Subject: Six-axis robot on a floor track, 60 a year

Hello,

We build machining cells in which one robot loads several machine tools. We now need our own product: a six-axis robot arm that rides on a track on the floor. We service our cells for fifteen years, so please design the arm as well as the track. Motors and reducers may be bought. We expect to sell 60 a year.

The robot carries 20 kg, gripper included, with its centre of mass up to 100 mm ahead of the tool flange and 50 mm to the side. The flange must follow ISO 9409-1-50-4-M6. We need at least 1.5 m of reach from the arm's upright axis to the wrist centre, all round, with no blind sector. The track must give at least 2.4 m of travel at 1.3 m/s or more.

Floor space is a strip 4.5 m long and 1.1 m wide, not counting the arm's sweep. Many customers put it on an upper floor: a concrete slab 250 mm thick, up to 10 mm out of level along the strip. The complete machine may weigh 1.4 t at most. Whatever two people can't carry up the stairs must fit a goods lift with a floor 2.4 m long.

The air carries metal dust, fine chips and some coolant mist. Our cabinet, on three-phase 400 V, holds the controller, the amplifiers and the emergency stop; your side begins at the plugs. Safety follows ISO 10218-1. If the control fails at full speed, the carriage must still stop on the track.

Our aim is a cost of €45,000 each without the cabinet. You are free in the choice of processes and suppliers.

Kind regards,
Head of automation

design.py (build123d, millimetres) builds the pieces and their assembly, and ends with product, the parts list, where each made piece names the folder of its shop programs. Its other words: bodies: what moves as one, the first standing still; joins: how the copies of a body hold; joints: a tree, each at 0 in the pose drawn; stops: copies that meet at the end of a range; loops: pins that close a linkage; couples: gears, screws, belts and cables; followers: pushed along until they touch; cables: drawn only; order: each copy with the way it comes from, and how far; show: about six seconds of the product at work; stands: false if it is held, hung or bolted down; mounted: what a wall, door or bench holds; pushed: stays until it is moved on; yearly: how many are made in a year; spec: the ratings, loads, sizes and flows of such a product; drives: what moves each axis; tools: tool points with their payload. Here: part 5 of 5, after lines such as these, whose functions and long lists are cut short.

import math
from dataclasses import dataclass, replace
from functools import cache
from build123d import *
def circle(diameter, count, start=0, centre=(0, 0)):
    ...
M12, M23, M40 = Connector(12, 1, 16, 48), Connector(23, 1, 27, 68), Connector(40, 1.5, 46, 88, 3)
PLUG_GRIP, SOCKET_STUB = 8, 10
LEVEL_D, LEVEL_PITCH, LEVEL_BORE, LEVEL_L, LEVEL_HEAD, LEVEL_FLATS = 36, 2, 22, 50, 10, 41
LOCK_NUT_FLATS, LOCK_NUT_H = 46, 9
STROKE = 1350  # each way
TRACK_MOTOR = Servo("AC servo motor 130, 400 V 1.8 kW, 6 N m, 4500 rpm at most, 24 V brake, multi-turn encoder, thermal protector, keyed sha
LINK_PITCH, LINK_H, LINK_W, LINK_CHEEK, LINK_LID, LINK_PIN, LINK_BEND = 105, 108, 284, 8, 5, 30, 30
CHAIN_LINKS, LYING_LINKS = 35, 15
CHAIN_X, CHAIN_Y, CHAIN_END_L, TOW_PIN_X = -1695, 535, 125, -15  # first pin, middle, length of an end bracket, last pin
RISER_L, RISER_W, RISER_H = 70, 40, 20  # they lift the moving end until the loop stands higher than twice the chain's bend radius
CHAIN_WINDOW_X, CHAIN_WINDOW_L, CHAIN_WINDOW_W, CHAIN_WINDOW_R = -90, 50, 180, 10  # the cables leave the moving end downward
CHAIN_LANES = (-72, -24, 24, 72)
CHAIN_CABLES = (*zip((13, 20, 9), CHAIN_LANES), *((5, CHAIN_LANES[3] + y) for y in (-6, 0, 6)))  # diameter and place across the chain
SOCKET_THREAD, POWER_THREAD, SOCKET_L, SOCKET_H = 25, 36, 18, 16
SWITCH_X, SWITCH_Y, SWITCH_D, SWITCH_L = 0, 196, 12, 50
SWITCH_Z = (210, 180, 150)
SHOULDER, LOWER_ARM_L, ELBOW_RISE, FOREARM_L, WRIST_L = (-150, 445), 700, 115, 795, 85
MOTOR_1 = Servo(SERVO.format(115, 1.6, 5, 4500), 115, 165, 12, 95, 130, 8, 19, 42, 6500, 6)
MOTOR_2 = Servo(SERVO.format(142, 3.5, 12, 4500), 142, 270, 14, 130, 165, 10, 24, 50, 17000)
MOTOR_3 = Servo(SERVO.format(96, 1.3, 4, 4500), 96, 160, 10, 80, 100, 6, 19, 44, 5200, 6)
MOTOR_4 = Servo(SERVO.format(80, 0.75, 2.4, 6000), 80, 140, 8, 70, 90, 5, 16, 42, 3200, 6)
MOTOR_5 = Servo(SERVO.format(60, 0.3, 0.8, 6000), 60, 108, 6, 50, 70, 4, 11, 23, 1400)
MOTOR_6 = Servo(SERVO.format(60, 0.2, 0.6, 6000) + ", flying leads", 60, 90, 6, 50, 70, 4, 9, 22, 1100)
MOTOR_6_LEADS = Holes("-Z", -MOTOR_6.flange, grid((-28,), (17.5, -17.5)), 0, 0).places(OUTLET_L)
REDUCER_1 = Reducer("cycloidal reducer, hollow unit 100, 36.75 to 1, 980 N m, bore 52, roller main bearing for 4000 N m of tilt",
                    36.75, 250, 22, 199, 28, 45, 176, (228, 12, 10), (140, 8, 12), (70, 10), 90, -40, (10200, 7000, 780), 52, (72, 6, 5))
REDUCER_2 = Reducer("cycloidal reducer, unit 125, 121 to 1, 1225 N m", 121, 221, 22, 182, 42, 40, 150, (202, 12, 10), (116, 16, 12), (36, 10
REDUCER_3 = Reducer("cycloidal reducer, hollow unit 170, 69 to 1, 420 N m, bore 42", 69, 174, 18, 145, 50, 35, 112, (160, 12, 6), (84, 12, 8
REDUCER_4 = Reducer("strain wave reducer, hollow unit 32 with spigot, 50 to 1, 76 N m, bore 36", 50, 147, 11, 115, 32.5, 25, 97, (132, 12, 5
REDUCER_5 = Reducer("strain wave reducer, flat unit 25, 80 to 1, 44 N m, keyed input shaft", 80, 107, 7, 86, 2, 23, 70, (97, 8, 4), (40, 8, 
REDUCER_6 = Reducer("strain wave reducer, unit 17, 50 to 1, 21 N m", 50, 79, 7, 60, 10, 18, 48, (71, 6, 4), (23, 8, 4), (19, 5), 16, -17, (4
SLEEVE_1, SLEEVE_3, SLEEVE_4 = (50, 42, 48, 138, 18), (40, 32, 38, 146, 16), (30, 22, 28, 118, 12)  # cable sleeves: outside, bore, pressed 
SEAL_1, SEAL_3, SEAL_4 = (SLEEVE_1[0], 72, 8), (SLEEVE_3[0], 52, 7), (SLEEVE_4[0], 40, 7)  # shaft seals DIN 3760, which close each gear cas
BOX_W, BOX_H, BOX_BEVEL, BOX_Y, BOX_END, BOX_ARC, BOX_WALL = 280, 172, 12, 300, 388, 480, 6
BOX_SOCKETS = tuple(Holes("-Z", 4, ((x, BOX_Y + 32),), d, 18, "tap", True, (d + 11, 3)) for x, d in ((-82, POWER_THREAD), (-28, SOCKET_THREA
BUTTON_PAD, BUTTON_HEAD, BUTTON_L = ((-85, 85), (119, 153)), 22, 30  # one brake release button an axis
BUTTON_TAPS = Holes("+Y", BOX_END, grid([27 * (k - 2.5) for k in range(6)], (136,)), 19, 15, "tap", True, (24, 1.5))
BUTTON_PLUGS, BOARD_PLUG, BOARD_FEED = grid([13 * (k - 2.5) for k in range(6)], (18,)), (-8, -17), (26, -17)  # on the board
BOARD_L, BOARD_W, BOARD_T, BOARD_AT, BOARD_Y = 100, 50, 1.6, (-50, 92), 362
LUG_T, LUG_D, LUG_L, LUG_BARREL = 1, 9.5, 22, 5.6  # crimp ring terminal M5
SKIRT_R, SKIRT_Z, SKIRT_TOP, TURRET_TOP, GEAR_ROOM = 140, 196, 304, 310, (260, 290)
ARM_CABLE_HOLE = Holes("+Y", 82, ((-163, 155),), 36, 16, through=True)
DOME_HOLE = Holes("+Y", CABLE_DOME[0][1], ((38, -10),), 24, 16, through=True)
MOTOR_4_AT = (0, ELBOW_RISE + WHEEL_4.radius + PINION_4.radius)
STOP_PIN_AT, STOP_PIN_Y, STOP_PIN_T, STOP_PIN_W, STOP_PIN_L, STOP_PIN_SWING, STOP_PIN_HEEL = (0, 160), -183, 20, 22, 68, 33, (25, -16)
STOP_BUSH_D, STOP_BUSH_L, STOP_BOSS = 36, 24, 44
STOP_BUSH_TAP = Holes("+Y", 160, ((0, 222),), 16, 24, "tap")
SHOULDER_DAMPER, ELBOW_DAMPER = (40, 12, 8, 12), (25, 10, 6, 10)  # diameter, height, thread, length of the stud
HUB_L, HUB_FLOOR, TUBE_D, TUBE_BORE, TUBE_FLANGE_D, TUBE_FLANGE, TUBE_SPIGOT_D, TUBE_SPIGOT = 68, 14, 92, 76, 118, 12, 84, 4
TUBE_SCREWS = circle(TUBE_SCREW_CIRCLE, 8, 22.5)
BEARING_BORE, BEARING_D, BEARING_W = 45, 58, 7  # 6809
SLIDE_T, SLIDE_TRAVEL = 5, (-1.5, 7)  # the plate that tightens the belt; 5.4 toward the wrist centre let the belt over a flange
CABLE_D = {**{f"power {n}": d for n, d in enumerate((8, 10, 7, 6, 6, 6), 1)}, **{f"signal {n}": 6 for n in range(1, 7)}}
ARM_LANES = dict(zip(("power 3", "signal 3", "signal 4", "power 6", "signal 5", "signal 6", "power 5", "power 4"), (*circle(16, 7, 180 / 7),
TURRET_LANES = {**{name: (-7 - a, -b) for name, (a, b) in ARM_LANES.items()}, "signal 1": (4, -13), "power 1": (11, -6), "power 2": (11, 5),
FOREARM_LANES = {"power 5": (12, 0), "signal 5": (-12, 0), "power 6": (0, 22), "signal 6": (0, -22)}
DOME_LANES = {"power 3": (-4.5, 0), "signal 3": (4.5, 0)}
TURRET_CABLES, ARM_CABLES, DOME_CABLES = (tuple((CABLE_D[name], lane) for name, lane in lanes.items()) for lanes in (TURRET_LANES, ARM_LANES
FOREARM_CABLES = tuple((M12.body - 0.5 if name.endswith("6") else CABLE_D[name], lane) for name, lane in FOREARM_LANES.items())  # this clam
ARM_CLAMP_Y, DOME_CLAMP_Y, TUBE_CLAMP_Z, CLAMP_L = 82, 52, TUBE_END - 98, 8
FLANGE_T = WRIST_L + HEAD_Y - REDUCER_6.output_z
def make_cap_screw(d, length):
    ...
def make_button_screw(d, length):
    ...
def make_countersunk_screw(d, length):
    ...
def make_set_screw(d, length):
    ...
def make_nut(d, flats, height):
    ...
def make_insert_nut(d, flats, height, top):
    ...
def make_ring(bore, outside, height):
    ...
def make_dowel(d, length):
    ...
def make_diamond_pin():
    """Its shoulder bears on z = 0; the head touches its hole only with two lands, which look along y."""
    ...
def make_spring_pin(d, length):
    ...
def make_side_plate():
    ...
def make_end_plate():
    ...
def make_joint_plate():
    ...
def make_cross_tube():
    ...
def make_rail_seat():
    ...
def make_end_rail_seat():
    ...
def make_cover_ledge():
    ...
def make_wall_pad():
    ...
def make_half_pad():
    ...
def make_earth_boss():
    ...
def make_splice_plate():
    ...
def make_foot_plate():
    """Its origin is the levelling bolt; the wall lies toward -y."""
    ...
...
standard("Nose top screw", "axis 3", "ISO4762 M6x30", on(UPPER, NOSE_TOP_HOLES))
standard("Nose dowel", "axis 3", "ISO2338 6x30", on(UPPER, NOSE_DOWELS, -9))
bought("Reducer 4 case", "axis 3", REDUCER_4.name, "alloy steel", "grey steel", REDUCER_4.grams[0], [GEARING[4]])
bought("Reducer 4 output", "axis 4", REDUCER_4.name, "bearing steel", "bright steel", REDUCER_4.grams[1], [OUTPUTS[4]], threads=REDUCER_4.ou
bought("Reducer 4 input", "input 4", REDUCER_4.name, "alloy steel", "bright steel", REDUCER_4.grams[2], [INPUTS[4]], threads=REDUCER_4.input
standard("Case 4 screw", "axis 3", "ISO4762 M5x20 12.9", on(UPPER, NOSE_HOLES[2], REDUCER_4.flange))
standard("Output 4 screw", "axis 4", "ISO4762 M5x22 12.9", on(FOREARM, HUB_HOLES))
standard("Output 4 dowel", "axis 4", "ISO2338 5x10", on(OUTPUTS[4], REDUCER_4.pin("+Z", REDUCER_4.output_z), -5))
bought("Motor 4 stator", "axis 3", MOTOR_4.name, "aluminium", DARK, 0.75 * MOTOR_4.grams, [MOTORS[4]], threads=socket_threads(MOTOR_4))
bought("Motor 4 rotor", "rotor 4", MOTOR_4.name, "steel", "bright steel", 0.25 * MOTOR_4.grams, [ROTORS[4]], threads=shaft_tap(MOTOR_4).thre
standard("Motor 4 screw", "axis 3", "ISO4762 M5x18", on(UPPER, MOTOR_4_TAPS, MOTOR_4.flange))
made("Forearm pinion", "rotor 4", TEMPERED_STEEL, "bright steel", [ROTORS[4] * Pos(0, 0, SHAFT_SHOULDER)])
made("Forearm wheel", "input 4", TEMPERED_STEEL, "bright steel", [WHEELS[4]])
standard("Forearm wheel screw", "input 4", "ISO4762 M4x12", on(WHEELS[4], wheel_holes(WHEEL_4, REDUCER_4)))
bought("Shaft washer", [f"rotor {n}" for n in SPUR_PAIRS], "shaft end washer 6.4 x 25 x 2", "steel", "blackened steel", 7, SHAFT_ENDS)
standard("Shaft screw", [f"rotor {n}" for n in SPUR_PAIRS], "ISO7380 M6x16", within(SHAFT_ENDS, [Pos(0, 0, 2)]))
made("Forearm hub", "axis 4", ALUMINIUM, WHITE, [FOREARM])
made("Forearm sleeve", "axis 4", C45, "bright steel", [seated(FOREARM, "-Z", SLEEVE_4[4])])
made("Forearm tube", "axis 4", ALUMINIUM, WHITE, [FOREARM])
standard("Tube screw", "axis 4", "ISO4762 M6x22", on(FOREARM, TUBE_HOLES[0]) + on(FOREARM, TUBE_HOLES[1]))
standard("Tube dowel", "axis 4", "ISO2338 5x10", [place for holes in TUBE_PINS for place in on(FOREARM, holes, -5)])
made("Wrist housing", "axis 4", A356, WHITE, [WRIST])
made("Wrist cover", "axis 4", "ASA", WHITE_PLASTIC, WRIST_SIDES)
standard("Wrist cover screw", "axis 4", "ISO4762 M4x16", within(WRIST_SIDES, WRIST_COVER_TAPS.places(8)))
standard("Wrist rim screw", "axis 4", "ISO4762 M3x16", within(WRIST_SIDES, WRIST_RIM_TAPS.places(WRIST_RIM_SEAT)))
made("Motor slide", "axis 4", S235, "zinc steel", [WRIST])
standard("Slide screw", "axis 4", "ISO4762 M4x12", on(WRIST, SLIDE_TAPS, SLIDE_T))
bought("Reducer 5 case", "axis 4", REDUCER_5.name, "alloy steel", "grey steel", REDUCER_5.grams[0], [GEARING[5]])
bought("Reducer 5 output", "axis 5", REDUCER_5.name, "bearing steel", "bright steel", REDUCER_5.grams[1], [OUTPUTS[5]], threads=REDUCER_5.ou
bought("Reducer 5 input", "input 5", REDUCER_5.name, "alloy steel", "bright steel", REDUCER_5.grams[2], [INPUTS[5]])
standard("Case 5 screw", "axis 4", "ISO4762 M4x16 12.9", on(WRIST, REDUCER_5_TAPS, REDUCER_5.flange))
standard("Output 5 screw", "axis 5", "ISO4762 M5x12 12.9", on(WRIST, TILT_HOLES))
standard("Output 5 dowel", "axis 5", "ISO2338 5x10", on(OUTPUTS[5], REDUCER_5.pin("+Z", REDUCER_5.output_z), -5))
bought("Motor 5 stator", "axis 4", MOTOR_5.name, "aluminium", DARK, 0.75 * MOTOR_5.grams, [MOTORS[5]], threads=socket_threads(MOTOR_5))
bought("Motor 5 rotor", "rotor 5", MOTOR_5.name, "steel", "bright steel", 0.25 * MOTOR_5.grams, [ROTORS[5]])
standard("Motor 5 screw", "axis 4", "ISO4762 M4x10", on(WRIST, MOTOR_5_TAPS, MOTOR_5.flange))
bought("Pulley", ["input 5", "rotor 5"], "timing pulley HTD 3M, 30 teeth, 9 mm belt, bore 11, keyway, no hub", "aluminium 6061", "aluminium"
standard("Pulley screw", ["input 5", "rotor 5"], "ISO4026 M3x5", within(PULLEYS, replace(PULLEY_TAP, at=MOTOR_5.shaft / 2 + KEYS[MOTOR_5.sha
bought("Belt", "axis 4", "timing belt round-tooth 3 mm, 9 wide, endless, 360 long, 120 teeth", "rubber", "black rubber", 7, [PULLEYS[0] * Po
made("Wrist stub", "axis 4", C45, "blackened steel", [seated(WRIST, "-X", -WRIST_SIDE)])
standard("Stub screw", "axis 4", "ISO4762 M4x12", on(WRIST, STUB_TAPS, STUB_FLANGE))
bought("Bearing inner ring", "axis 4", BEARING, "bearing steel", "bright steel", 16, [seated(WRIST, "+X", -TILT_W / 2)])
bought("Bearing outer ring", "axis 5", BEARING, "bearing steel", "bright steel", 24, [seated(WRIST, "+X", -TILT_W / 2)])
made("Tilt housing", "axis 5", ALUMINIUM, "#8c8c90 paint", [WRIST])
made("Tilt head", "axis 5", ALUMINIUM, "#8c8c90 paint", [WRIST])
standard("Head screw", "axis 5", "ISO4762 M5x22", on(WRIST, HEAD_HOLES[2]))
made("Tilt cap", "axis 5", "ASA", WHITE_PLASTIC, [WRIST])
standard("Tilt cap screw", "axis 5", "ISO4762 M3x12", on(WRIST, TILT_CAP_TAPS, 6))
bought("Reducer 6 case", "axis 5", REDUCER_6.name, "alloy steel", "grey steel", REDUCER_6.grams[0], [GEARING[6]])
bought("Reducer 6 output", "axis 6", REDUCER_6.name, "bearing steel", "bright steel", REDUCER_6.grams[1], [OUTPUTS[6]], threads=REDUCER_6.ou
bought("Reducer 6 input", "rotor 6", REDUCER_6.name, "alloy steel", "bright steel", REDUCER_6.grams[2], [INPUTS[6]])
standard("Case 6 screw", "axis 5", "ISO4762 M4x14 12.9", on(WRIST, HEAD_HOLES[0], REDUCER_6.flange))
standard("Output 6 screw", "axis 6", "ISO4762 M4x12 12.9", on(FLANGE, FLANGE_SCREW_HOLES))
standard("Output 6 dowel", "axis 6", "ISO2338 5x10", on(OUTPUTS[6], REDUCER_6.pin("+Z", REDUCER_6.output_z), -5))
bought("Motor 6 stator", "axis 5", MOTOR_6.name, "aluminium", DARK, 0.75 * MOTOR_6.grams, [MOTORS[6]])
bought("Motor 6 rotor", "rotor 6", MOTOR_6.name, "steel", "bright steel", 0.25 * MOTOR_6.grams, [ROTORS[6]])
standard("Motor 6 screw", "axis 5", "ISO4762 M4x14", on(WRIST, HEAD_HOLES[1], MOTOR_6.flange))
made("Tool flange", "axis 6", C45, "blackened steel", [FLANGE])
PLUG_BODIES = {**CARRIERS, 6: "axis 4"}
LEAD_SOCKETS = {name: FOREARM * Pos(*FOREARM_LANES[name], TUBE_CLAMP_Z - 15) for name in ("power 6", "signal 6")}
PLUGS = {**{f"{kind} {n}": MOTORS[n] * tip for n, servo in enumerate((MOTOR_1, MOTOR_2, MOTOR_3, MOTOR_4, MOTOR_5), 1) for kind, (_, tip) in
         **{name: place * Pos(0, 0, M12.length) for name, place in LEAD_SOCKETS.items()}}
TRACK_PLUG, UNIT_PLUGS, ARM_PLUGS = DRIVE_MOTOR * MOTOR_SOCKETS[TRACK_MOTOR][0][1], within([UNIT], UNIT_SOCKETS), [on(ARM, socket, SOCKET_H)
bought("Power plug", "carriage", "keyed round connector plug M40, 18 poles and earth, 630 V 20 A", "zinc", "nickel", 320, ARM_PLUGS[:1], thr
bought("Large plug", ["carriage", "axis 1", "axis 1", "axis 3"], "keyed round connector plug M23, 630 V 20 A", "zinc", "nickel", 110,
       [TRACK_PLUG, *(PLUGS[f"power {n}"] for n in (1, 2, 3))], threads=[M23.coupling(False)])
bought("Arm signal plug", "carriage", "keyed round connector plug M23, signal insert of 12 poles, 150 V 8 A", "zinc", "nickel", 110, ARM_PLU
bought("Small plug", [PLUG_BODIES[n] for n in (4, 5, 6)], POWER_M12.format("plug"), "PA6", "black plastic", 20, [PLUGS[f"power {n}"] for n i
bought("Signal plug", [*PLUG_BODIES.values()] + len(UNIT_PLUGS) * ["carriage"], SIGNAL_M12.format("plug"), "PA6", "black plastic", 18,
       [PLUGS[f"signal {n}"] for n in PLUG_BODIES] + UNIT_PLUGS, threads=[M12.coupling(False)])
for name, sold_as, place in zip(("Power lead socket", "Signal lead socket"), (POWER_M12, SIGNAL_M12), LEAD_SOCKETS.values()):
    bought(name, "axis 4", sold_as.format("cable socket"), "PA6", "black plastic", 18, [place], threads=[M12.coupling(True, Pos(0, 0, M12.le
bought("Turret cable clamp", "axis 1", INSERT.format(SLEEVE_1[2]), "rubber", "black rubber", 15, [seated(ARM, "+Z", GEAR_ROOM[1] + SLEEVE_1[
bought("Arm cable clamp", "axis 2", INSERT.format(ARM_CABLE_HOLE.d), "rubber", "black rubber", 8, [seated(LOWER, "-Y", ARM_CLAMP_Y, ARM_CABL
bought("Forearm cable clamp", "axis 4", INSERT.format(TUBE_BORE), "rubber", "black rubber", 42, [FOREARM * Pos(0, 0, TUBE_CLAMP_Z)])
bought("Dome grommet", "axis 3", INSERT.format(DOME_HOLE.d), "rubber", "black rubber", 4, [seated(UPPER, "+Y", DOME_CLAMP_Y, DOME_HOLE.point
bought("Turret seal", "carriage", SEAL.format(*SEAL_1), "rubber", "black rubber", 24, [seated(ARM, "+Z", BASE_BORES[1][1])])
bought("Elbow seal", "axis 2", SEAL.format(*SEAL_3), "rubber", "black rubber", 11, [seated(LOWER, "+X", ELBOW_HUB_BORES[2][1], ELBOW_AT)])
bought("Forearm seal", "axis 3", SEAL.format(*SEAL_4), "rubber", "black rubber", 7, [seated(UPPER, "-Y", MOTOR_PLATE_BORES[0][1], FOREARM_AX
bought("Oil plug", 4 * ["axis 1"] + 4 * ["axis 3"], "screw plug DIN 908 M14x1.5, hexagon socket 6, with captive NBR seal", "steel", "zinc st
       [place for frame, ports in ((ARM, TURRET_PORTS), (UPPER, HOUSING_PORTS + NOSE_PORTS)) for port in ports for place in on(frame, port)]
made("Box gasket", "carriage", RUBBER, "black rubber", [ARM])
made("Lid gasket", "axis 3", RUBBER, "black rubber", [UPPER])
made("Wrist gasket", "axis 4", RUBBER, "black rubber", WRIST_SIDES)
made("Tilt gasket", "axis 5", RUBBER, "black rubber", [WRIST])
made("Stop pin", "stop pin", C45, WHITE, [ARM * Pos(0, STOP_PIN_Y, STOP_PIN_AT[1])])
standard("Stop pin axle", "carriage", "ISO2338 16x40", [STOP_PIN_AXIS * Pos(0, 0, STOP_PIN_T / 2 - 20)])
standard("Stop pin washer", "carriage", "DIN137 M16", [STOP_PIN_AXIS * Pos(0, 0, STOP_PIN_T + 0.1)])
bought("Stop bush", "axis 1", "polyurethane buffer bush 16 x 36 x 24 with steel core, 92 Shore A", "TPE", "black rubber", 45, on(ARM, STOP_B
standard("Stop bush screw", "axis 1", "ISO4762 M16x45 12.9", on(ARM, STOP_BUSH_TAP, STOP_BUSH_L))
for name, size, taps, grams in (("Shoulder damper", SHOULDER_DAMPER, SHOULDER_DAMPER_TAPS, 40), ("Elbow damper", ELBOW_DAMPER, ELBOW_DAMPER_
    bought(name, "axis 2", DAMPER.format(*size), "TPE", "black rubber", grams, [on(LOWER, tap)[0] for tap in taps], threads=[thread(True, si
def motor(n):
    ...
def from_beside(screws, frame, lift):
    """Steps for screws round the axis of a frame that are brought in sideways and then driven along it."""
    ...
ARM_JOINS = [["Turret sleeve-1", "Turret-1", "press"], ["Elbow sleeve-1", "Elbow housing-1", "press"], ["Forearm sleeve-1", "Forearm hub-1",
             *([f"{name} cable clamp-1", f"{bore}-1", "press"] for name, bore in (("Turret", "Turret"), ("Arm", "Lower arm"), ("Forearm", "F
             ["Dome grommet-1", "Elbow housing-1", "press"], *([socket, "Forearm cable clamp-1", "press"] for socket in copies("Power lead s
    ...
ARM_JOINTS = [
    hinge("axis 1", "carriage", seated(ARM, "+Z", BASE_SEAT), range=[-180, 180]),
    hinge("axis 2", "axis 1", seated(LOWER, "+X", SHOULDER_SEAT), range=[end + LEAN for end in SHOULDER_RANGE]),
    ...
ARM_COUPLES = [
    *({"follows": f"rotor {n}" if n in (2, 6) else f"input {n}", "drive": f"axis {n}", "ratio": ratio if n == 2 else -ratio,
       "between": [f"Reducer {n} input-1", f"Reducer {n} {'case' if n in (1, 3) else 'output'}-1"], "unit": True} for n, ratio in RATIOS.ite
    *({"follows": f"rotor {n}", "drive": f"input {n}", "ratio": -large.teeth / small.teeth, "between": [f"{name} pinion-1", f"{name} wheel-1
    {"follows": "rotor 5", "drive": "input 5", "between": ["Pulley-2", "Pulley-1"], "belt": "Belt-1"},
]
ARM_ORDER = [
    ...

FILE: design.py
    group("wrist", put("Wrist housing"), put("@tilt", FRONT, 150), put("@reducer 5", RIGHT), put("Case 5 screw", RIGHT), put("Output 5 screw", LEFT, 130),
          put("@stub", LEFT), put("Stub screw", LEFT), put("@head", FRONT, 150), put("Head screw", FRONT),
          {"put": ["@belt drive"], "path": [(0, -SLIDE_TRAVEL[1], 0), (150, 0, 0)]}, put("Slide screw", RIGHT), put(["Small plug-2", "Signal plug-5"], BACK),
          put("Pulley", RIGHT), *driven_in("Pulley screw", travel=20), {"put": ["Belt-1"], "in_place": "wound"},
          put("Wrist gasket-1", RIGHT), put("Wrist gasket-2", LEFT), put("Wrist cover-1", RIGHT), put("Wrist cover-2", LEFT), *driven_in("Wrist cover screw", "Wrist rim screw")),
    group("motor plate", put("Motor plate"), put("Forearm seal", FRONT), put("Nose dowel", FRONT), put("@motor 4", BACK), put("Motor 4 screw", BACK, 160)),
    group("hub", put("Forearm hub"), put("Forearm sleeve", BACK)),
    group("lead sockets", put("Forearm cable clamp"), put(["Power lead socket", "Signal lead socket"], BACK), put(["Small plug-3", "Signal plug-6"], FRONT)),
    group("tube", put("Forearm tube"), *driven_in("Tube dowel"), put("@lead sockets", FRONT, 150)),
    group("upper arm", put("Elbow housing"), put("Dome grommet", BACK), put("Elbow sleeve", LEFT, 150), put("@reducer 3", LEFT, 200), put("Case 3 screw", LEFT), put("@motor 3", RIGHT, 200), put("Motor 3 screw", RIGHT, 180),
          put("@motor plate", FRONT, 200), put("Nose", FRONT), put(["Nose screw", "Nose top screw"], FRONT, 150), put("@reducer 4", FRONT, 150), put("Case 4 screw", FRONT),
          put("@hub", FRONT, 150), put("Output 4 screw", FRONT), put("@tube", FRONT), *from_beside(copies("Tube screw")[:len(TUBE_SCREWS)], FOREARM, 25),
          put("@wrist", FRONT), *from_beside(copies("Tube screw")[len(TUBE_SCREWS):], FOREARM, 25), *driven_in(*copies("Oil plug")[4:], travel=20),
          put(["Small plug-1", "Signal plug-4"], BACK), put("Lid gasket", BACK), put("Elbow lid", BACK), put("Lid screw", BACK)),
    group("connector box", put("Connector box"), put("Brake button", BACK), put("Brake board", FRONT), put("Board screw", FRONT), put("Measuring unit", FRONT), put("Unit screw", FRONT),
          put("Earth lug", FRONT), put("Lug screw", FRONT), put(["Power socket", "Signal socket"], DOWN), put(copies("Signal plug")[len(PLUG_BODIES):], FRONT)),
    group("arm base", put("Arm base"), put("Output 1 dowel"), put("Turret seal"), put("Stop pin"), put("Stop pin washer"), put("Stop pin axle", FRONT, 50)),
    group("lower arm", put("Lower arm"), put("Elbow seal", RIGHT), *driven_in("Shoulder damper", "Elbow damper")),
    group("arm", put("Turret"), put("Turret sleeve", DOWN, 150), put("@reducer 1", DOWN, 150), put("Case 1 screw", DOWN), put("@arm base", DOWN), put("Output 1 screw", DOWN, 250),
          put("Stop bush", BACK), put("Stop bush screw", BACK), put("@motor 1", UP, 300), put("Motor 1 screw", UP, 300),
          put("@reducer 2", LEFT), put("Case 2 screw", LEFT), put(motor(2), RIGHT, 200), put("Motor 2 screw", RIGHT, 300), *driven_in(*copies("Oil plug")[:4], travel=20),
          put("@lower arm", LEFT), put("Output 2 screw", LEFT), put("@upper arm", RIGHT), put("Output 3 screw", LEFT),
          put(["Shoulder cap", "Elbow cap", "Arm cover", "Cable strap", "Cable guard"], LEFT), put(["Cap screw", "Guard screw"], LEFT),
          put("Box gasket", BACK), put("@connector box", BACK), put("Box screw", BACK), {"put": ["Turret cable clamp-1"], "path": [(0, 0, 20), (0, 150, 0)]}, *driven_in("Arm cable clamp", travel=30, sense=DOWN)),
    put("Arm dowel"), put("@arm", UP, 300), *from_beside(copies("Arm screw"), ARM, 195),
    *(step for plug in copies("Large plug", "Arm signal plug", "Power plug") + copies("Signal plug")[:3] for step in driven_in(plug, travel=40)),
]



def chain_pose(travel):
    """How far each link is bent from the drawn pose when the carriage has moved so far."""
    return {body: bend - drawn for body, bend, drawn in zip(LINK_BODIES, chain_bends(travel), LINK_BENDS) if body != "frame"}


def arm_pose(*angles):
    return {f"axis {n}": angle for n, angle in enumerate(angles, 1)}


def journey(start, end, arm_from, arm_to, seconds):
    count = round(abs(end - start) / (LINK_PITCH / 3))
    return [{"move": {"track": start + (end - start) * k / count, **chain_pose(start + (end - start) * k / count),
                      **arm_pose(*(a + (b - a) * (1 - math.cos(math.pi * k / count)) / 2 for a, b in zip(arm_from, arm_to)))},
             "seconds": seconds / count, "steady": True} for k in range(1, count + 1)]


STATION = STROKE
HOME, OVER_PICK, PICK, OVER_PLACE, PLACE = (0,) * 6, (-30, 45, -25, 0, 70, 0), (-30, 80, -20, 0, 30, 0), (45, 50, -40, 90, -45, 180), (30, 70, -60, 90, -30, 270)
SHOW = [*journey(0, -STATION, HOME, OVER_PICK, 1.3), {"move": arm_pose(*PICK), "seconds": 0.7}, {"move": arm_pose(*OVER_PICK), "seconds": 0.7},
        *journey(-STATION, STATION, OVER_PICK, OVER_PLACE, 2.3), {"move": arm_pose(*PLACE), "seconds": 0.7}, {"move": arm_pose(*OVER_PLACE), "seconds": 0.7}]


# ======== Cables: torsion-rated, with polyurethane jackets

def way(body, frame, *stations):
    """Points of a cable on one body, each a place and a heading in that frame."""
    return [[body, tuple((SLAB * frame * Pos(*at)).position), axis_of(frame, tuple(Vector(heading).normalized()))] for at, heading in stations]


def into(body, place, plug):
    return way(body, place, ((0, 0, plug.length - PLUG_GRIP), DOWN))

def from_socket(k, lane=(0, 0)):
    """The start of a cable that is crimped into the back of one of the connector box's sockets."""
    socket = BOX_SOCKETS[k]
    (x, y), z = socket.points[0], socket.at + socket.counterbore[1] + SOCKET_L
    return way("carriage", ARM, ((x + lane[0], y + lane[1], z), UP))


def cable(d, *ways):
    return {"d": d, "finish": "black rubber", "through": [point for part in ways for point in part]}


def through_chain(y):
    points = way("frame", FIXED_END, ((SOCKET_L - CHAIN_END_L, y, 0), RIGHT))
    for body, link in list(zip(LINK_BODIES, LINKS))[LYING_LINKS - 1:]:
        points += way(body, link, ((LINK_PITCH / 2, y, 0), RIGHT))
    return points + way("carriage", MOVING_END, ((CHAIN_WINDOW_X + 66, y, 0), LEFT), ((CHAIN_WINDOW_X, y, -66), DOWN), ((CHAIN_WINDOW_X, y, -60 - RISER_H), DOWN))


def through_axis_1(name):
    """Power comes straight from its socket, signals from the measuring unit."""
    x, y = TURRET_LANES[name]
    if name in POWER_LANES:
        (u, v), (across, back) = POWER_LANES[name], BOX_SOCKETS[0].points[0]
        start = from_socket(0, (u, v)) + way("carriage", ARM, ((across + u, back - 46, 71 + v), FRONT))
    else:
        start = way("carriage", SIGNAL_PLUGS[name], ((0, 0, M12.length - PLUG_GRIP), UP))
    return start + way("carriage", ARM, ((x, 73, 62 + y), FRONT), ((x, y, 135), UP)) + way("axis 1", ARM, ((x, y, TURRET_TOP + 8), UP))


def to_elbow(name):
    """A loop that is long enough to lie round the shoulder at full stoop, up the hollow lower arm and through axis 3."""
    a, b = ARM_LANES[name]
    (x, z), run = ARM_CABLE_HOLE.points[0], 30
    return (way("axis 1", ARM, ((-22 - a, 70, 400 + b), (-0.2, 1, 0)), ((-42 - a, 205, 362 + b), (-0.1, 1, -0.3)), ((-110, 280 - a, 350 + b), (-1, 0, 0.2)),
                ((-172 + a, 205 + 0.6 * b, 408 + 0.8 * b), (0, -0.8, 0.6)))
            + way("axis 2", LOWER, ((x + a, 125, z + b), FRONT), ((x + a, ARM_CLAMP_Y - CLAMP_L, z + b), FRONT), ((x + a, run + b, z + 50), UP), ((x + a, run + b, 440), UP),
                  ((-172 + a, b, 620), UP), ((-179 + a, b, LOWER_ARM_L - 33), UP), ((-148, b, LOWER_ARM_L - a), RIGHT))
            + way("axis 3", UPPER, ((2, b, -a), RIGHT)))


def to_motor_3(name, reach):
    """Out through the back of the dome, and round in a half circle to the plug at x = reach."""
    x, z = DOME_HOLE.points[0][0] + DOME_LANES[name][0], DOME_HOLE.points[0][1]
    y, r = DOME_CLAMP_Y + CLAMP_L, (reach - x) / 2
    return way("axis 3", UPPER, ((x, DOME_CLAMP_Y - 8, z), BACK), ((x, y, z), BACK), ((x + r, y + r, z - 6), (1, 0, -0.2)), ((reach, y, z - 18), (0, -1, -0.3)))


def to_motor_4(name, x):
    a, b = ARM_LANES[name]
    return way("axis 3", UPPER, ((40 + a, 8 + b, 55), UP), ((20 + x, 38, 112), (-0.4, 0.6, 1)), ((x, 60, MOTOR_4_AT[1] - 28), UP))


def to_wrist(name):
    """These run loose from the lower arm's clamp to the forearm's, so that the turns of axis 4 spread over that whole length."""
    (a, b), lane = ARM_LANES[name], Vector(FOREARM_LANES[name]).normalized() * 4.5
    return (way("axis 3", UPPER, ((40 + a, 8 + b, 55), UP), ((22 + a, -45, ELBOW_RISE + b), (-0.3, -1, 0)), ((lane.X, -145, ELBOW_RISE + lane.Y), FRONT))
            + way("axis 4", FOREARM, ((lane.X, lane.Y, 30), UP), ((*FOREARM_LANES[name], TUBE_CLAMP_Z - 15), UP)))


def motor_cable(name, plug, *ways):
    return cable(CABLE_D[name], through_axis_1(name), *ways, into(PLUG_BODIES[int(name[-1])], PLUGS[name], plug))


def motor_6_lead(name, outlet, side):
    """Through the stub, along the left cover, past a corner of motor 5 and into the forearm."""
    stations = (((-55, 2, 5), LEFT), ((-75, 22, 5), BACK), ((-71, 140, 24), BACK), ((-49, 162, 27), RIGHT), ((-26, 162, 27), RIGHT), ((0, 190, 22), BACK))
    return cable(CABLE_D[name], way("axis 5", MOTORS[6] * outlet, ((0, 0, 0), UP)), way("axis 5", WRIST, ((-45, 2, side * 7.5), (-1, 0, -side * 0.55))),
                 way("axis 4", WRIST, *(((x, y, side * z), heading) for (x, y, z), heading in stations)), into("axis 4", PLUGS[name], M12))


def button_lead(button, plug):
    """Half a circle from the back of a button to its pads on the board."""
    start, end = Vector(button[0], BOX_END - BUTTON_TAPS.counterbore[1] - BUTTON_L, button[1]), Vector(BOARD_AT[0] + plug[0], BOARD_Y - BOARD_T, BOARD_AT[1] + plug[1])
    return cable(3, way("carriage", ARM, (start, FRONT), ((start + end) / 2 - (0, 20, 0), end - start), (end, BACK)))


POWER_LANES = dict(zip(("earth", "power 5", "power 3", "power 4", "power 6", "power 1", "power 2"), circle(26, 7, 90)))  # across the back of the power socket
SIGNAL_PLUGS = {f"signal {n}": place for n, place in zip((3, 6, 4, 5, 1, 2), UNIT_PLUGS[2:])}
CABLES = [
    cable(CHAIN_CABLES[0][0], through_chain(CHAIN_LANES[0]), way("carriage", Pos(), ((-190, 425, 310), (-1, -0.6, 0)), ((-262, 362, 415), UP)), into("carriage", TRACK_PLUG, M23)),
    cable(CHAIN_CABLES[1][0], through_chain(CHAIN_LANES[1]), way("carriage", Pos(), ((-36, 418, 235), (0.7, -1, 0))), into("carriage", ARM_PLUGS[0], M40)),
    cable(CHAIN_CABLES[2][0], through_chain(CHAIN_LANES[2]), way("carriage", Pos(), ((-8, 440, 265), (0.8, -1, 0))), into("carriage", ARM_PLUGS[1], M23)),
    *(cable(d, through_chain(y), way("carriage", Pos(), ((-50, 440, z - 10), (0.4, -1, 0))), way("carriage", switch, ((0, 0, SWITCH_L), DOWN)))
      for (d, y), switch, z in zip(CHAIN_CABLES[3:], SWITCHES, SWITCH_Z)),
    cable(6, from_socket(1, (4, -4)), way("carriage", ARM, ((-24, 300, 52), FRONT), ((-26, 278, 54), FRONT), ((-4, 256, 58), RIGHT)), into("carriage", UNIT_PLUGS[0], M12)),
    cable(5, from_socket(1, (0, 5)), way("carriage", BOARD, ((*BOARD_FEED, BOARD_T), DOWN))),
    cable(6, way("carriage", BOARD, ((*BOARD_PLUG, BOARD_T), UP)), way("carriage", ARM, ((-44, 282, 84), FRONT), ((-13, 251, 88), RIGHT)), into("carriage", UNIT_PLUGS[1], M12)),
    motor_cable("power 1", M23, way("axis 1", ARM, ((21, 75, 400), BACK), ((21, 128, 400), BACK), ((58, 165, 400), RIGHT))),
    motor_cable("signal 1", M12, way("axis 1", ARM, ((20, 80, 432), BACK), ((58, 145, 432), RIGHT))),
    motor_cable("power 2", M23, way("axis 1", ARM, ((20, 62, 372), BACK), ((110, 150, 368), RIGHT), ((202, 65, 415), (0, -1, 0.5)))),
    motor_cable("signal 2", M12, way("axis 1", ARM, ((14, 52, 352), (0.3, 1, 0)), ((100, 125, 350), RIGHT), ((172, 55, 400), (0, -1, 0.7)))),
    motor_cable("power 3", M23, to_elbow("power 3"), to_motor_3("power 3", 115)),
    motor_cable("signal 3", M12, to_elbow("signal 3"), to_motor_3("signal 3", 87)),
    *(motor_cable(name, M12, to_elbow(name), to_motor_4(name, x)) for name, x in (("power 4", 14), ("signal 4", -14))),
    *(motor_cable(name, M12, to_elbow(name), to_wrist(name)) for name in ("power 5", "signal 5")),
    *(cable(CABLE_D[name], through_axis_1(name), to_elbow(name), to_wrist(name)) for name in LEAD_SOCKETS),
    *(motor_6_lead(*lead) for lead in zip(LEAD_SOCKETS, MOTOR_6_LEADS, (1, -1))),
    *(button_lead(*ends) for ends in zip(BUTTON_TAPS.points, BUTTON_PLUGS)),
    cable(4, from_socket(0, POWER_LANES["earth"]), way("carriage", ARM, ((-62, 351, 44), (1, 0.3, 0))), way("carriage", EARTH_LUG, ((LUG_L, 0, LUG_BARREL / 2), LEFT))),
]

if __name__ == "__main__":
    assembly = Compound(children=[
        *[place * make_side_plate() for place in PLACES["Side plate"]],  # Side plate
        *[place * make_cross_tube() for place in PLACES["Cross tube"]],  # Cross tube
        *[place * make_end_plate() for place in PLACES["End plate"]],  # End plate
        *[place * make_joint_plate() for place in PLACES["Joint plate"]],  # Joint plate
        *[place * make_rail_seat() for place in PLACES["Rail seat"]],  # Rail seat
        *[place * make_end_rail_seat() for place in PLACES["End rail seat"]],  # End rail seat
        *[place * make_cover_ledge() for place in PLACES["Cover ledge"]],  # Cover ledge
        *[place * make_stop_seat() for place in PLACES["Stop seat"]],  # Stop seat
        *[place * make_wall_pad() for place in PLACES["Wall pad"]],  # Wall pad
        *[place * make_half_pad() for place in PLACES["Half pad"]],  # Half pad
        *[place * make_foot_plate() for place in PLACES["Foot plate"]],  # Foot plate
        *[place * make_gusset() for place in PLACES["Gusset"]],  # Gusset
        *[place * make_switch_cam() for place in PLACES["Switch cam"]],  # Switch cam
        *[place * make_earth_boss() for place in PLACES["Earth boss"]],  # Earth boss
        *[place * make_ring(8.4, 16, 1.6) for place in PLACES["Earth washer"]],  # Earth washer
        *[place * make_cap_screw(8, 16) for place in PLACES["Earth screw"]],  # Earth screw
        *[place * make_dowel(16, 40) for place in PLACES["Joint dowel"]],  # Joint dowel
        *[place * make_cap_screw(16, 60) for place in PLACES["Joint screw"]],  # Joint screw
        *[place * make_nut(16, 24, 14.8) for place in PLACES["Joint nut"]],  # Joint nut
        *[place * make_splice_plate() for place in PLACES["Splice plate"]],  # Splice plate
        *[place * make_cap_screw(10, 20) for place in PLACES["Splice screw"]],  # Splice screw
        *[place * make_floor_pad() for place in PLACES["Floor pad"]],  # Floor pad
        *[place * make_levelling_bolt() for place in PLACES["Levelling bolt"]],  # Levelling bolt
        *[place * make_nut(LEVEL_D, LOCK_NUT_FLATS, LOCK_NUT_H) for place in PLACES["Lock nut"]],  # Lock nut
        *[place * make_anchor() for place in PLACES["Anchor"]],  # Anchor
        *[place * make_ring(21, 37, 3) for place in PLACES["Anchor washer"]],  # Anchor washer
        *[place * make_nut(20, 30, 18) for place in PLACES["Anchor nut"]],  # Anchor nut
        *[place * make_long_rack_rail() for place in PLACES["Long rack rail"]],  # Long rack rail
        *[place * make_short_rack_rail() for place in PLACES["Short rack rail"]],  # Short rack rail
        *[place * make_long_plain_rail() for place in PLACES["Long plain rail"]],  # Long plain rail
        *[place * make_short_plain_rail() for place in PLACES["Short plain rail"]],  # Short plain rail
        *[place * make_cap_screw(12, 35) for place in PLACES["Rail screw"]],  # Rail screw
        *[place * make_spring_pin(8, 40) for place in PLACES["Rail dowel"]],  # Rail dowel
        *[place * make_centre_cover() for place in PLACES["Centre cover"]],  # Centre cover
        *[place * make_countersunk_screw(4, 12) for place in PLACES["Cover screw"]],  # Cover screw
        *[place * make_stop_block() for place in PLACES["Stop block"]],  # Stop block
        *[place * make_cap_screw(16, 160) for place in PLACES["Stop screw"]],  # Stop screw
        *[place * make_buffer() for place in PLACES["Buffer"]],  # Buffer
        *[place * make_carriage_plate() for place in PLACES["Carriage plate"]],  # Carriage plate
        *[place * make_right_roller_block() for place in PLACES["Right roller block"]],  # Right roller block
        *[place * make_left_roller_block() for place in PLACES["Left roller block"]],  # Left roller block
        *[place * make_cap_screw(10, 25) for place in PLACES["Block screw"]],  # Block screw
        *[place * make_dowel(8, 30) for place in PLACES["Block dowel"]],  # Block dowel
        *[place * make_roller_stud(True) for place in PLACES["Roller stud"]],  # Roller stud
        *[place * make_roller_ring() for place in PLACES["Roller ring"]],  # Roller ring
        *[place * make_roller_stud(False) for place in PLACES["Fixed roller stud"]],  # Fixed roller stud
        *[place * make_roller_ring() for place in PLACES["Fixed roller ring"]],  # Fixed roller ring
        *[place * make_set_screw(8, 16) for place in PLACES["Stud lock screw"]],  # Stud lock screw
        *[place * make_ring(21, 37, 3) for place in PLACES["Roller washer"]],  # Roller washer
        *[place * make_nut(20, 30, 10) for place in PLACES["Roller nut"]],  # Roller nut
        *[place * make_wiper_box() for place in PLACES["Wiper box"]],  # Wiper box
        *[place * make_wiper_felt() for place in PLACES["Wiper felt"]],  # Wiper felt
        *[place * make_cap_screw(5, 16) for place in PLACES["Wiper screw"]],  # Wiper screw
        *[place * make_striker() for place in PLACES["Striker"]],  # Striker
        *[place * make_cap_screw(8, 16) for place in PLACES["Striker screw"]],  # Striker screw
        *[place * make_switch_bracket() for place in PLACES["Switch bracket"]],  # Switch bracket
        *[place * make_cap_screw(8, 20) for place in PLACES["Bracket screw"]],  # Bracket screw
        *[place * make_switch() for place in PLACES["Switch"]],  # Switch
        *[place * make_nut(12, 18, 6) for place in PLACES["Switch nut"]],  # Switch nut
        *[place * make_drive_plate() for place in PLACES["Drive plate"]],  # Drive plate
        *[place * make_ring(13, 24, 2.5) for place in PLACES["Drive washer"]],  # Drive washer
        *[place * make_cap_screw(12, 40) for place in PLACES["Drive screw"]],  # Drive screw
        *[place * make_push_block() for place in PLACES["Push block"]],  # Push block
        *[place * make_cap_screw(8, 35) for place in PLACES["Push block screw"]],  # Push block screw
        *[place * make_cap_screw(8, 35) for place in PLACES["Push screw"]],  # Push screw
        *[place * make_nut(8, 13, 4) for place in PLACES["Push lock nut"]],  # Push lock nut
        *[place * make_gearbox_case() for place in PLACES["Gearbox case"]],  # Gearbox case
        *[place * make_gearbox_output() for place in PLACES["Gearbox output"]],  # Gearbox output
        *[place * make_gearbox_input() for place in PLACES["Gearbox input"]],  # Gearbox input
        *[place * make_cap_screw(8, 20) for place in PLACES["Gearbox screw"]],  # Gearbox screw
        *[place * make_track_motor_stator() for place in PLACES["Track motor stator"]],  # Track motor stator
        *[place * make_motor_rotor(TRACK_MOTOR) for place in PLACES["Track motor rotor"]],  # Track motor rotor
        *[place * make_cap_screw(8, 25) for place in PLACES["Track motor screw"]],  # Track motor screw
        *[place * make_track_pinion() for place in PLACES["Track pinion"]],  # Track pinion
        *[place * make_ring(10.5, 40, 4) for place in PLACES["Pinion washer"]],  # Pinion washer
        *[place * make_button_screw(10, 20) for place in PLACES["Pinion screw"]],  # Pinion screw
        *[place * make_oiler_post() for place in PLACES["Oiler post"]],  # Oiler post
        *[place * make_cap_screw(10, 30) for place in PLACES["Oiler screw"]],  # Oiler screw
        *[place * make_felt_pinion() for place in PLACES["Felt pinion"]],  # Felt pinion
        *[place * make_ring(6.4, 18, 1.6) for place in PLACES["Felt washer"]],  # Felt washer
        *[place * make_button_screw(6, 10) for place in PLACES["Felt screw"]],  # Felt screw
        *[place * make_lubricator() for place in PLACES["Lubricator"]],  # Lubricator
        *[place * make_pinion_hood() for place in PLACES["Pinion hood"]],  # Pinion hood
        *[place * make_rack_shield() for place in PLACES["Rack shield"]],  # Rack shield
        *[place * make_cap_screw(6, 12) for place in PLACES["Hood screw"]],  # Hood screw
        *[place * make_chain_tray() for place in PLACES["Chain tray"]],  # Chain tray
        *[place * make_cap_screw(8, 60) for place in PLACES["Floor screw"]],  # Floor screw
        *[place * make_tow_arm() for place in PLACES["Tow arm"]],  # Tow arm
        *[place * make_cap_screw(10, 25) for place in PLACES["Tow screw"]],  # Tow screw
        *[place * make_chain_riser() for place in PLACES["Chain riser"]],  # Chain riser
        *[place * make_chain_fixed_end() for place in PLACES["Chain fixed end"]],  # Chain fixed end
        *[place * make_chain_link() for place in PLACES["Chain link"]],  # Chain link
        *[place * make_chain_moving_end() for place in PLACES["Chain moving end"]],  # Chain moving end
        *[place * make_chain_cable_clamp() for place in PLACES["Chain cable clamp"]],  # Chain cable clamp
        *[place * make_cap_screw(8, 45) for place in PLACES["Chain screw"]],  # Chain screw
        *[place * make_insert_nut(8, 13, 6.8, 9.2) for place in PLACES["Chain nut"]],  # Chain nut
        *[place * make_socket(SOCKET_THREAD) for place in PLACES["Inlet socket"]],  # Inlet socket
        *[place * make_socket(SOCKET_THREAD) for place in PLACES["Signal inlet socket"]],  # Signal inlet socket
        *[place * make_socket(SOCKET_THREAD) for place in PLACES["Sensor inlet socket"]],  # Sensor inlet socket
        *[place * make_nut(SOCKET_THREAD, 30, 5) for place in PLACES["Inlet nut"]],  # Inlet nut
        *[place * make_socket(POWER_THREAD) for place in PLACES["Power inlet socket"]],  # Power inlet socket
        *[place * make_nut(POWER_THREAD, 41, 5) for place in PLACES["Power inlet nut"]],  # Power inlet nut

        *[place * make_arm_base() for place in PLACES["Arm base"]],  # Arm base
        *[place * make_cap_screw(16, 50) for place in PLACES["Arm screw"]],  # Arm screw
        *[place * make_dowel(12, 30) for place in PLACES["Arm dowel"]],  # Arm dowel
        *[place * make_connector_box() for place in PLACES["Connector box"]],  # Connector box
        *[place * make_cap_screw(6, 25) for place in PLACES["Box screw"]],  # Box screw
        *[place * make_socket(POWER_THREAD) for place in PLACES["Power socket"]],  # Power socket
        *[place * make_socket(SOCKET_THREAD) for place in PLACES["Signal socket"]],  # Signal socket
        *[place * make_earth_lug() for place in PLACES["Earth lug"]],  # Earth lug
        *[place * make_cap_screw(5, 8) for place in PLACES["Lug screw"]],  # Lug screw
        *[place * make_brake_button() for place in PLACES["Brake button"]],  # Brake button
        *[place * make_brake_board() for place in PLACES["Brake board"]],  # Brake board
        *[place * make_cap_screw(3, 8) for place in PLACES["Board screw"]],  # Board screw
        *[place * make_measuring_unit() for place in PLACES["Measuring unit"]],  # Measuring unit
        *[place * make_cap_screw(4, 10) for place in PLACES["Unit screw"]],  # Unit screw
        *[place * make_turret() for place in PLACES["Turret"]],  # Turret
        *[place * make_turret_sleeve() for place in PLACES["Turret sleeve"]],  # Turret sleeve
        *[place * make_reducer_case(REDUCER_1) for place in PLACES["Reducer 1 case"]],  # Reducer 1 case
        *[place * make_reducer_output(REDUCER_1) for place in PLACES["Reducer 1 output"]],  # Reducer 1 output
        *[place * make_reducer_input(REDUCER_1) for place in PLACES["Reducer 1 input"]],  # Reducer 1 input
        *[place * make_cap_screw(10, 40) for place in PLACES["Case 1 screw"]],  # Case 1 screw
        *[place * make_cap_screw(12, 40) for place in PLACES["Output 1 screw"]],  # Output 1 screw
        *[place * make_diamond_pin() for place in PLACES["Output 1 dowel"]],  # Output 1 dowel
        *[place * make_motor_stator(MOTOR_1) for place in PLACES["Motor 1 stator"]],  # Motor 1 stator
        *[place * make_motor_rotor(MOTOR_1) for place in PLACES["Motor 1 rotor"]],  # Motor 1 rotor
        *[place * make_cap_screw(8, 22) for place in PLACES["Motor 1 screw"]],  # Motor 1 screw
        *[place * make_turret_pinion() for place in PLACES["Turret pinion"]],  # Turret pinion
        *[place * make_turret_wheel() for place in PLACES["Turret wheel"]],  # Turret wheel
        *[place * make_cap_screw(5, 16) for place in PLACES["Turret wheel screw"]],  # Turret wheel screw
        *[place * make_reducer_case(REDUCER_2) for place in PLACES["Reducer 2 case"]],  # Reducer 2 case
        *[place * make_reducer_output(REDUCER_2) for place in PLACES["Reducer 2 output"]],  # Reducer 2 output
        *[place * make_reducer_input(REDUCER_2) for place in PLACES["Reducer 2 input"]],  # Reducer 2 input
        *[place * make_cap_screw(10, 40) for place in PLACES["Case 2 screw"]],  # Case 2 screw
        *[place * make_cap_screw(12, 35) for place in PLACES["Output 2 screw"]],  # Output 2 screw
        *[place * make_dowel(10, 20) for place in PLACES["Output 2 dowel"]],  # Output 2 dowel
        *[place * make_motor_stator(MOTOR_2) for place in PLACES["Motor 2 stator"]],  # Motor 2 stator
        *[place * make_motor_rotor(MOTOR_2) for place in PLACES["Motor 2 rotor"]],  # Motor 2 rotor
        *[place * make_cap_screw(10, 30) for place in PLACES["Motor 2 screw"]],  # Motor 2 screw
        *[place * make_lower_arm() for place in PLACES["Lower arm"]],  # Lower arm
        *[place * make_shoulder_cap() for place in PLACES["Shoulder cap"]],  # Shoulder cap
        *[place * make_elbow_cap() for place in PLACES["Elbow cap"]],  # Elbow cap
        *[place * make_button_screw(4, 10) for place in PLACES["Cap screw"]],  # Cap screw
        *[place * make_arm_cover() for place in PLACES["Arm cover"]],  # Arm cover
        *[place * make_cable_strap() for place in PLACES["Cable strap"]],  # Cable strap
        *[place * make_cable_guard() for place in PLACES["Cable guard"]],  # Cable guard
        *[place * make_button_screw(6, 12) for place in PLACES["Guard screw"]],  # Guard screw
        *[place * make_elbow_housing() for place in PLACES["Elbow housing"]],  # Elbow housing
        *[place * make_elbow_sleeve() for place in PLACES["Elbow sleeve"]],  # Elbow sleeve
        *[place * make_elbow_lid() for place in PLACES["Elbow lid"]],  # Elbow lid
        *[place * make_cap_screw(4, 16) for place in PLACES["Lid screw"]],  # Lid screw
        *[place * make_reducer_case(REDUCER_3) for place in PLACES["Reducer 3 case"]],  # Reducer 3 case
        *[place * make_reducer_output(REDUCER_3) for place in PLACES["Reducer 3 output"]],  # Reducer 3 output
        *[place * make_reducer_input(REDUCER_3) for place in PLACES["Reducer 3 input"]],  # Reducer 3 input
        *[place * make_cap_screw(6, 30) for place in PLACES["Case 3 screw"]],  # Case 3 screw
        *[place * make_cap_screw(8, 30) for place in PLACES["Output 3 screw"]],  # Output 3 screw
        *[place * make_dowel(6, 12) for place in PLACES["Output 3 dowel"]],  # Output 3 dowel
        *[place * make_motor_stator(MOTOR_3) for place in PLACES["Motor 3 stator"]],  # Motor 3 stator
        *[place * make_motor_rotor(MOTOR_3) for place in PLACES["Motor 3 rotor"]],  # Motor 3 rotor
        *[place * make_cap_screw(6, 20) for place in PLACES["Motor 3 screw"]],  # Motor 3 screw
        *[place * make_elbow_pinion() for place in PLACES["Elbow pinion"]],  # Elbow pinion
        *[place * make_elbow_wheel() for place in PLACES["Elbow wheel"]],  # Elbow wheel
        *[place * make_cap_screw(5, 16) for place in PLACES["Elbow wheel screw"]],  # Elbow wheel screw
        *[place * make_motor_plate() for place in PLACES["Motor plate"]],  # Motor plate
        *[place * make_nose() for place in PLACES["Nose"]],  # Nose
        *[place * make_cap_screw(10, 45) for place in PLACES["Nose screw"]],  # Nose screw
        *[place * make_cap_screw(6, 30) for place in PLACES["Nose top screw"]],  # Nose top screw
        *[place * make_dowel(6, 30) for place in PLACES["Nose dowel"]],  # Nose dowel
        *[place * make_reducer_case(REDUCER_4) for place in PLACES["Reducer 4 case"]],  # Reducer 4 case
        *[place * make_reducer_output(REDUCER_4) for place in PLACES["Reducer 4 output"]],  # Reducer 4 output
        *[place * make_reducer_input(REDUCER_4) for place in PLACES["Reducer 4 input"]],  # Reducer 4 input
        *[place * make_cap_screw(5, 20) for place in PLACES["Case 4 screw"]],  # Case 4 screw
        *[place * make_cap_screw(5, 22) for place in PLACES["Output 4 screw"]],  # Output 4 screw
        *[place * make_dowel(5, 10) for place in PLACES["Output 4 dowel"]],  # Output 4 dowel
        *[place * make_motor_stator(MOTOR_4) for place in PLACES["Motor 4 stator"]],  # Motor 4 stator
        *[place * make_motor_rotor(MOTOR_4) for place in PLACES["Motor 4 rotor"]],  # Motor 4 rotor
        *[place * make_cap_screw(5, 18) for place in PLACES["Motor 4 screw"]],  # Motor 4 screw
        *[place * make_forearm_pinion() for place in PLACES["Forearm pinion"]],  # Forearm pinion
        *[place * make_forearm_wheel() for place in PLACES["Forearm wheel"]],  # Forearm wheel
        *[place * make_cap_screw(4, 12) for place in PLACES["Forearm wheel screw"]],  # Forearm wheel screw
        *[place * make_ring(6.4, 25, 2) for place in PLACES["Shaft washer"]],  # Shaft washer
        *[place * make_button_screw(6, 16) for place in PLACES["Shaft screw"]],  # Shaft screw
        *[place * make_forearm_hub() for place in PLACES["Forearm hub"]],  # Forearm hub
        *[place * make_forearm_sleeve() for place in PLACES["Forearm sleeve"]],  # Forearm sleeve
        *[place * make_forearm_tube() for place in PLACES["Forearm tube"]],  # Forearm tube
        *[place * make_cap_screw(6, 22) for place in PLACES["Tube screw"]],  # Tube screw
        *[place * make_dowel(5, 10) for place in PLACES["Tube dowel"]],  # Tube dowel
        *[place * make_wrist_housing() for place in PLACES["Wrist housing"]],  # Wrist housing
        *[place * make_wrist_cover() for place in PLACES["Wrist cover"]],  # Wrist cover
        *[place * make_cap_screw(4, 16) for place in PLACES["Wrist cover screw"]],  # Wrist cover screw
        *[place * make_cap_screw(3, 16) for place in PLACES["Wrist rim screw"]],  # Wrist rim screw
        *[place * make_motor_slide() for place in PLACES["Motor slide"]],  # Motor slide
        *[place * make_cap_screw(4, 12) for place in PLACES["Slide screw"]],  # Slide screw
        *[place * make_reducer_case(REDUCER_5) for place in PLACES["Reducer 5 case"]],  # Reducer 5 case
        *[place * make_reducer_output(REDUCER_5) for place in PLACES["Reducer 5 output"]],  # Reducer 5 output
        *[place * make_reducer_input(REDUCER_5) for place in PLACES["Reducer 5 input"]],  # Reducer 5 input
        *[place * make_cap_screw(4, 16) for place in PLACES["Case 5 screw"]],  # Case 5 screw
        *[place * make_cap_screw(5, 12) for place in PLACES["Output 5 screw"]],  # Output 5 screw
        *[place * make_dowel(5, 10) for place in PLACES["Output 5 dowel"]],  # Output 5 dowel

        *[place * make_motor_stator(MOTOR_5) for place in PLACES["Motor 5 stator"]],  # Motor 5 stator
        *[place * make_motor_rotor(MOTOR_5) for place in PLACES["Motor 5 rotor"]],  # Motor 5 rotor
        *[place * make_cap_screw(4, 10) for place in PLACES["Motor 5 screw"]],  # Motor 5 screw
        *[place * make_pulley() for place in PLACES["Pulley"]],  # Pulley
        *[place * make_set_screw(3, 5) for place in PLACES["Pulley screw"]],  # Pulley screw
        *[place * make_belt() for place in PLACES["Belt"]],  # Belt
        *[place * make_wrist_stub() for place in PLACES["Wrist stub"]],  # Wrist stub
        *[place * make_cap_screw(4, 12) for place in PLACES["Stub screw"]],  # Stub screw
        *[place * make_ring(BEARING_BORE, BEARING_BORE + 5, BEARING_W) for place in PLACES["Bearing inner ring"]],  # Bearing inner ring
        *[place * make_ring(BEARING_BORE + 5.06, BEARING_D, BEARING_W) for place in PLACES["Bearing outer ring"]],  # Bearing outer ring
        *[place * make_tilt_housing() for place in PLACES["Tilt housing"]],  # Tilt housing
        *[place * make_tilt_head() for place in PLACES["Tilt head"]],  # Tilt head
        *[place * make_cap_screw(5, 22) for place in PLACES["Head screw"]],  # Head screw
        *[place * make_tilt_cap() for place in PLACES["Tilt cap"]],  # Tilt cap
        *[place * make_cap_screw(3, 12) for place in PLACES["Tilt cap screw"]],  # Tilt cap screw
        *[place * make_reducer_case(REDUCER_6) for place in PLACES["Reducer 6 case"]],  # Reducer 6 case
        *[place * make_reducer_output(REDUCER_6) for place in PLACES["Reducer 6 output"]],  # Reducer 6 output
        *[place * make_reducer_input(REDUCER_6) for place in PLACES["Reducer 6 input"]],  # Reducer 6 input
        *[place * make_cap_screw(4, 14) for place in PLACES["Case 6 screw"]],  # Case 6 screw
        *[place * make_cap_screw(4, 12) for place in PLACES["Output 6 screw"]],  # Output 6 screw
        *[place * make_dowel(5, 10) for place in PLACES["Output 6 dowel"]],  # Output 6 dowel
        *[place * make_motor_stator(MOTOR_6) for place in PLACES["Motor 6 stator"]],  # Motor 6 stator
        *[place * make_motor_rotor(MOTOR_6) for place in PLACES["Motor 6 rotor"]],  # Motor 6 rotor
        *[place * make_cap_screw(4, 14) for place in PLACES["Motor 6 screw"]],  # Motor 6 screw
        *[place * make_tool_flange() for place in PLACES["Tool flange"]],  # Tool flange
        *[place * make_plug(M40) for place in PLACES["Power plug"]],  # Power plug
        *[place * make_plug(M23) for place in PLACES["Large plug"]],  # Large plug
        *[place * make_plug(M23) for place in PLACES["Arm signal plug"]],  # Arm signal plug
        *[place * make_plug(M12) for place in PLACES["Small plug"]],  # Small plug
        *[place * make_plug(M12) for place in PLACES["Signal plug"]],  # Signal plug
        *[place * make_lead_socket() for place in PLACES["Power lead socket"]],  # Power lead socket
        *[place * make_lead_socket() for place in PLACES["Signal lead socket"]],  # Signal lead socket
        *[place * make_cable_clamp(SLEEVE_1[2], CLAMP_L, TURRET_CABLES) for place in PLACES["Turret cable clamp"]],  # Turret cable clamp
        *[place * make_cable_clamp(ARM_CABLE_HOLE.d, CLAMP_L, ARM_CABLES) for place in PLACES["Arm cable clamp"]],  # Arm cable clamp
        *[place * make_cable_clamp(TUBE_BORE, CLAMP_L, FOREARM_CABLES) for place in PLACES["Forearm cable clamp"]],  # Forearm cable clamp
        *[place * make_cable_clamp(DOME_HOLE.d, CLAMP_L, DOME_CABLES) for place in PLACES["Dome grommet"]],  # Dome grommet
        *[place * make_shaft_seal(SEAL_1) for place in PLACES["Turret seal"]],  # Turret seal
        *[place * make_shaft_seal(SEAL_3) for place in PLACES["Elbow seal"]],  # Elbow seal
        *[place * make_shaft_seal(SEAL_4) for place in PLACES["Forearm seal"]],  # Forearm seal
        *[place * make_oil_plug(14) for place in PLACES["Oil plug"]],  # Oil plug
        *[place * make_box_gasket() for place in PLACES["Box gasket"]],  # Box gasket
        *[place * make_lid_gasket() for place in PLACES["Lid gasket"]],  # Lid gasket
        *[place * make_wrist_gasket() for place in PLACES["Wrist gasket"]],  # Wrist gasket
        *[place * make_tilt_gasket() for place in PLACES["Tilt gasket"]],  # Tilt gasket
        *[place * make_stop_pin() for place in PLACES["Stop pin"]],  # Stop pin
        *[place * make_dowel(16, 40) for place in PLACES["Stop pin axle"]],  # Stop pin axle
        *[place * make_ring(17, 30, 0.5) for place in PLACES["Stop pin washer"]],  # Stop pin washer
        *[place * make_ring(STOP_BUSH_TAP.d + 0.2, STOP_BUSH_D, STOP_BUSH_L) for place in PLACES["Stop bush"]],  # Stop bush
        *[place * make_cap_screw(16, 45) for place in PLACES["Stop bush screw"]],  # Stop bush screw
        *[place * make_damper(SHOULDER_DAMPER) for place in PLACES["Shoulder damper"]],  # Shoulder damper
        *[place * make_damper(ELBOW_DAMPER) for place in PLACES["Elbow damper"]],  # Elbow damper
    ])

product = {
    "name": "Robot floor track with six-axis arm",
    "yearly": 60,
    "pieces": PIECES,
    "bodies": BODIES,
    "joins": TRACK_JOINS + ARM_JOINS,
    "joints": TRACK_JOINTS[:1] + ARM_JOINTS + TRACK_JOINTS[1:],
    "stops": [{"joint": "stop pin", "at": end, "between": ["Stop pin-1", "Arm base-1"]} for end in (-STOP_PIN_SWING, STOP_PIN_SWING)],
    "followers": [{"joint": "stop pin", "between": ["Stop pin-1", "Stop bush-1"], "pushed": True}],
    "loops": [{"between": [LINK_BODIES[-1], "carriage"], "at": tuple((SLAB * MOVING_END).position), "axis": BACK}],
    "couples": TRACK_COUPLES + ARM_COUPLES,
    "drives": [
        {"joint": "track", "by": ["Track motor stator-1", "Track motor rotor-1"], "rated": 1350, "peak": 4000, "speed": 1500, "brake": True},
        *({"joint": f"axis {n}", "by": copies(*motor(n)), "rated": rated, "peak": peak, "speed": speed, "brake": True}
          for n, rated, peak, speed in ((1, 550, 1600, 175), (2, 1160, 3000, 175), (3, 400, 1050, 175), (4, 76, 216, 360), (5, 44, 96, 360), (6, 21, 44, 500))),
    ],
    "tools": [{"on": "Tool flange-1", "at": tuple((SLAB * FLANGE * Pos(0, 0, FLANGE_T)).position), "payload_kg": 20}],
    # The cabinet (three-phase 400 V; seven amplifiers, brake outputs, a two-channel emergency stop that cuts them all) is left out and plugs into the inlet sockets.
    # Inlet 1: track amplifier, 400 V, 12 A peak, with earth, 24 V 0.8 A for the brake and the encoder's pair; cable 1 to the track motor.
    # Inlet 2: six arm amplifiers, 400 V, 11, 20, 9, 5, 2 and 2 A peak, and earth; cable 2 to the power socket, into which the motors' power cables are crimped.
    # Inlet 3: a standing 24 V 3 A, the switched 24 V 2.6 A that lifts the brakes, and the resolver bus; cable 3 to the signal socket, 7 on to the measuring unit, 8 to the brake board.
    # Inlet 4: 24 V 0.05 A and three inputs; cables 4 to 6 to the two limit switches and the home switch.
    # Cables 10 to 21 are a pair for each of motors 1 to 6: three phases and earth (1.5, 2.5, 1 and three times 0.5 mm2), then brake, resolver and thermal protector.
    # Only 24 V and signals enter the measuring unit; cable 9 brings it the six brake lines. Cables 22 and 23 are motor 6's own leads; 24 to 29 join the buttons to the board.
    # Cable 30 earths the connector box from the power socket, and with it the arm's base and the carriage; the frame has its own earth boss.
    "cables": CABLES,
    "order": TRACK_ORDER + ARM_ORDER,
    "show": SHOW,
    "stands": False,
    "mounted": copies("Anchor", "Floor screw", "Floor pad", "Chain tray"),  # pads and tray are only clamped on the concrete, which is not drawn
    "spec": {
        "grams": 1190000,
        "volts": 400,
        "mates": [["Tool flange-1", "PCD 50"]],
        "loads": [{"on": "Stop block-1", "newtons": 36000, "way": RIGHT, "at": tuple(PLACES["Buffer"][0].position)}],  # a buffer pressed to the end of its stroke
    },
}
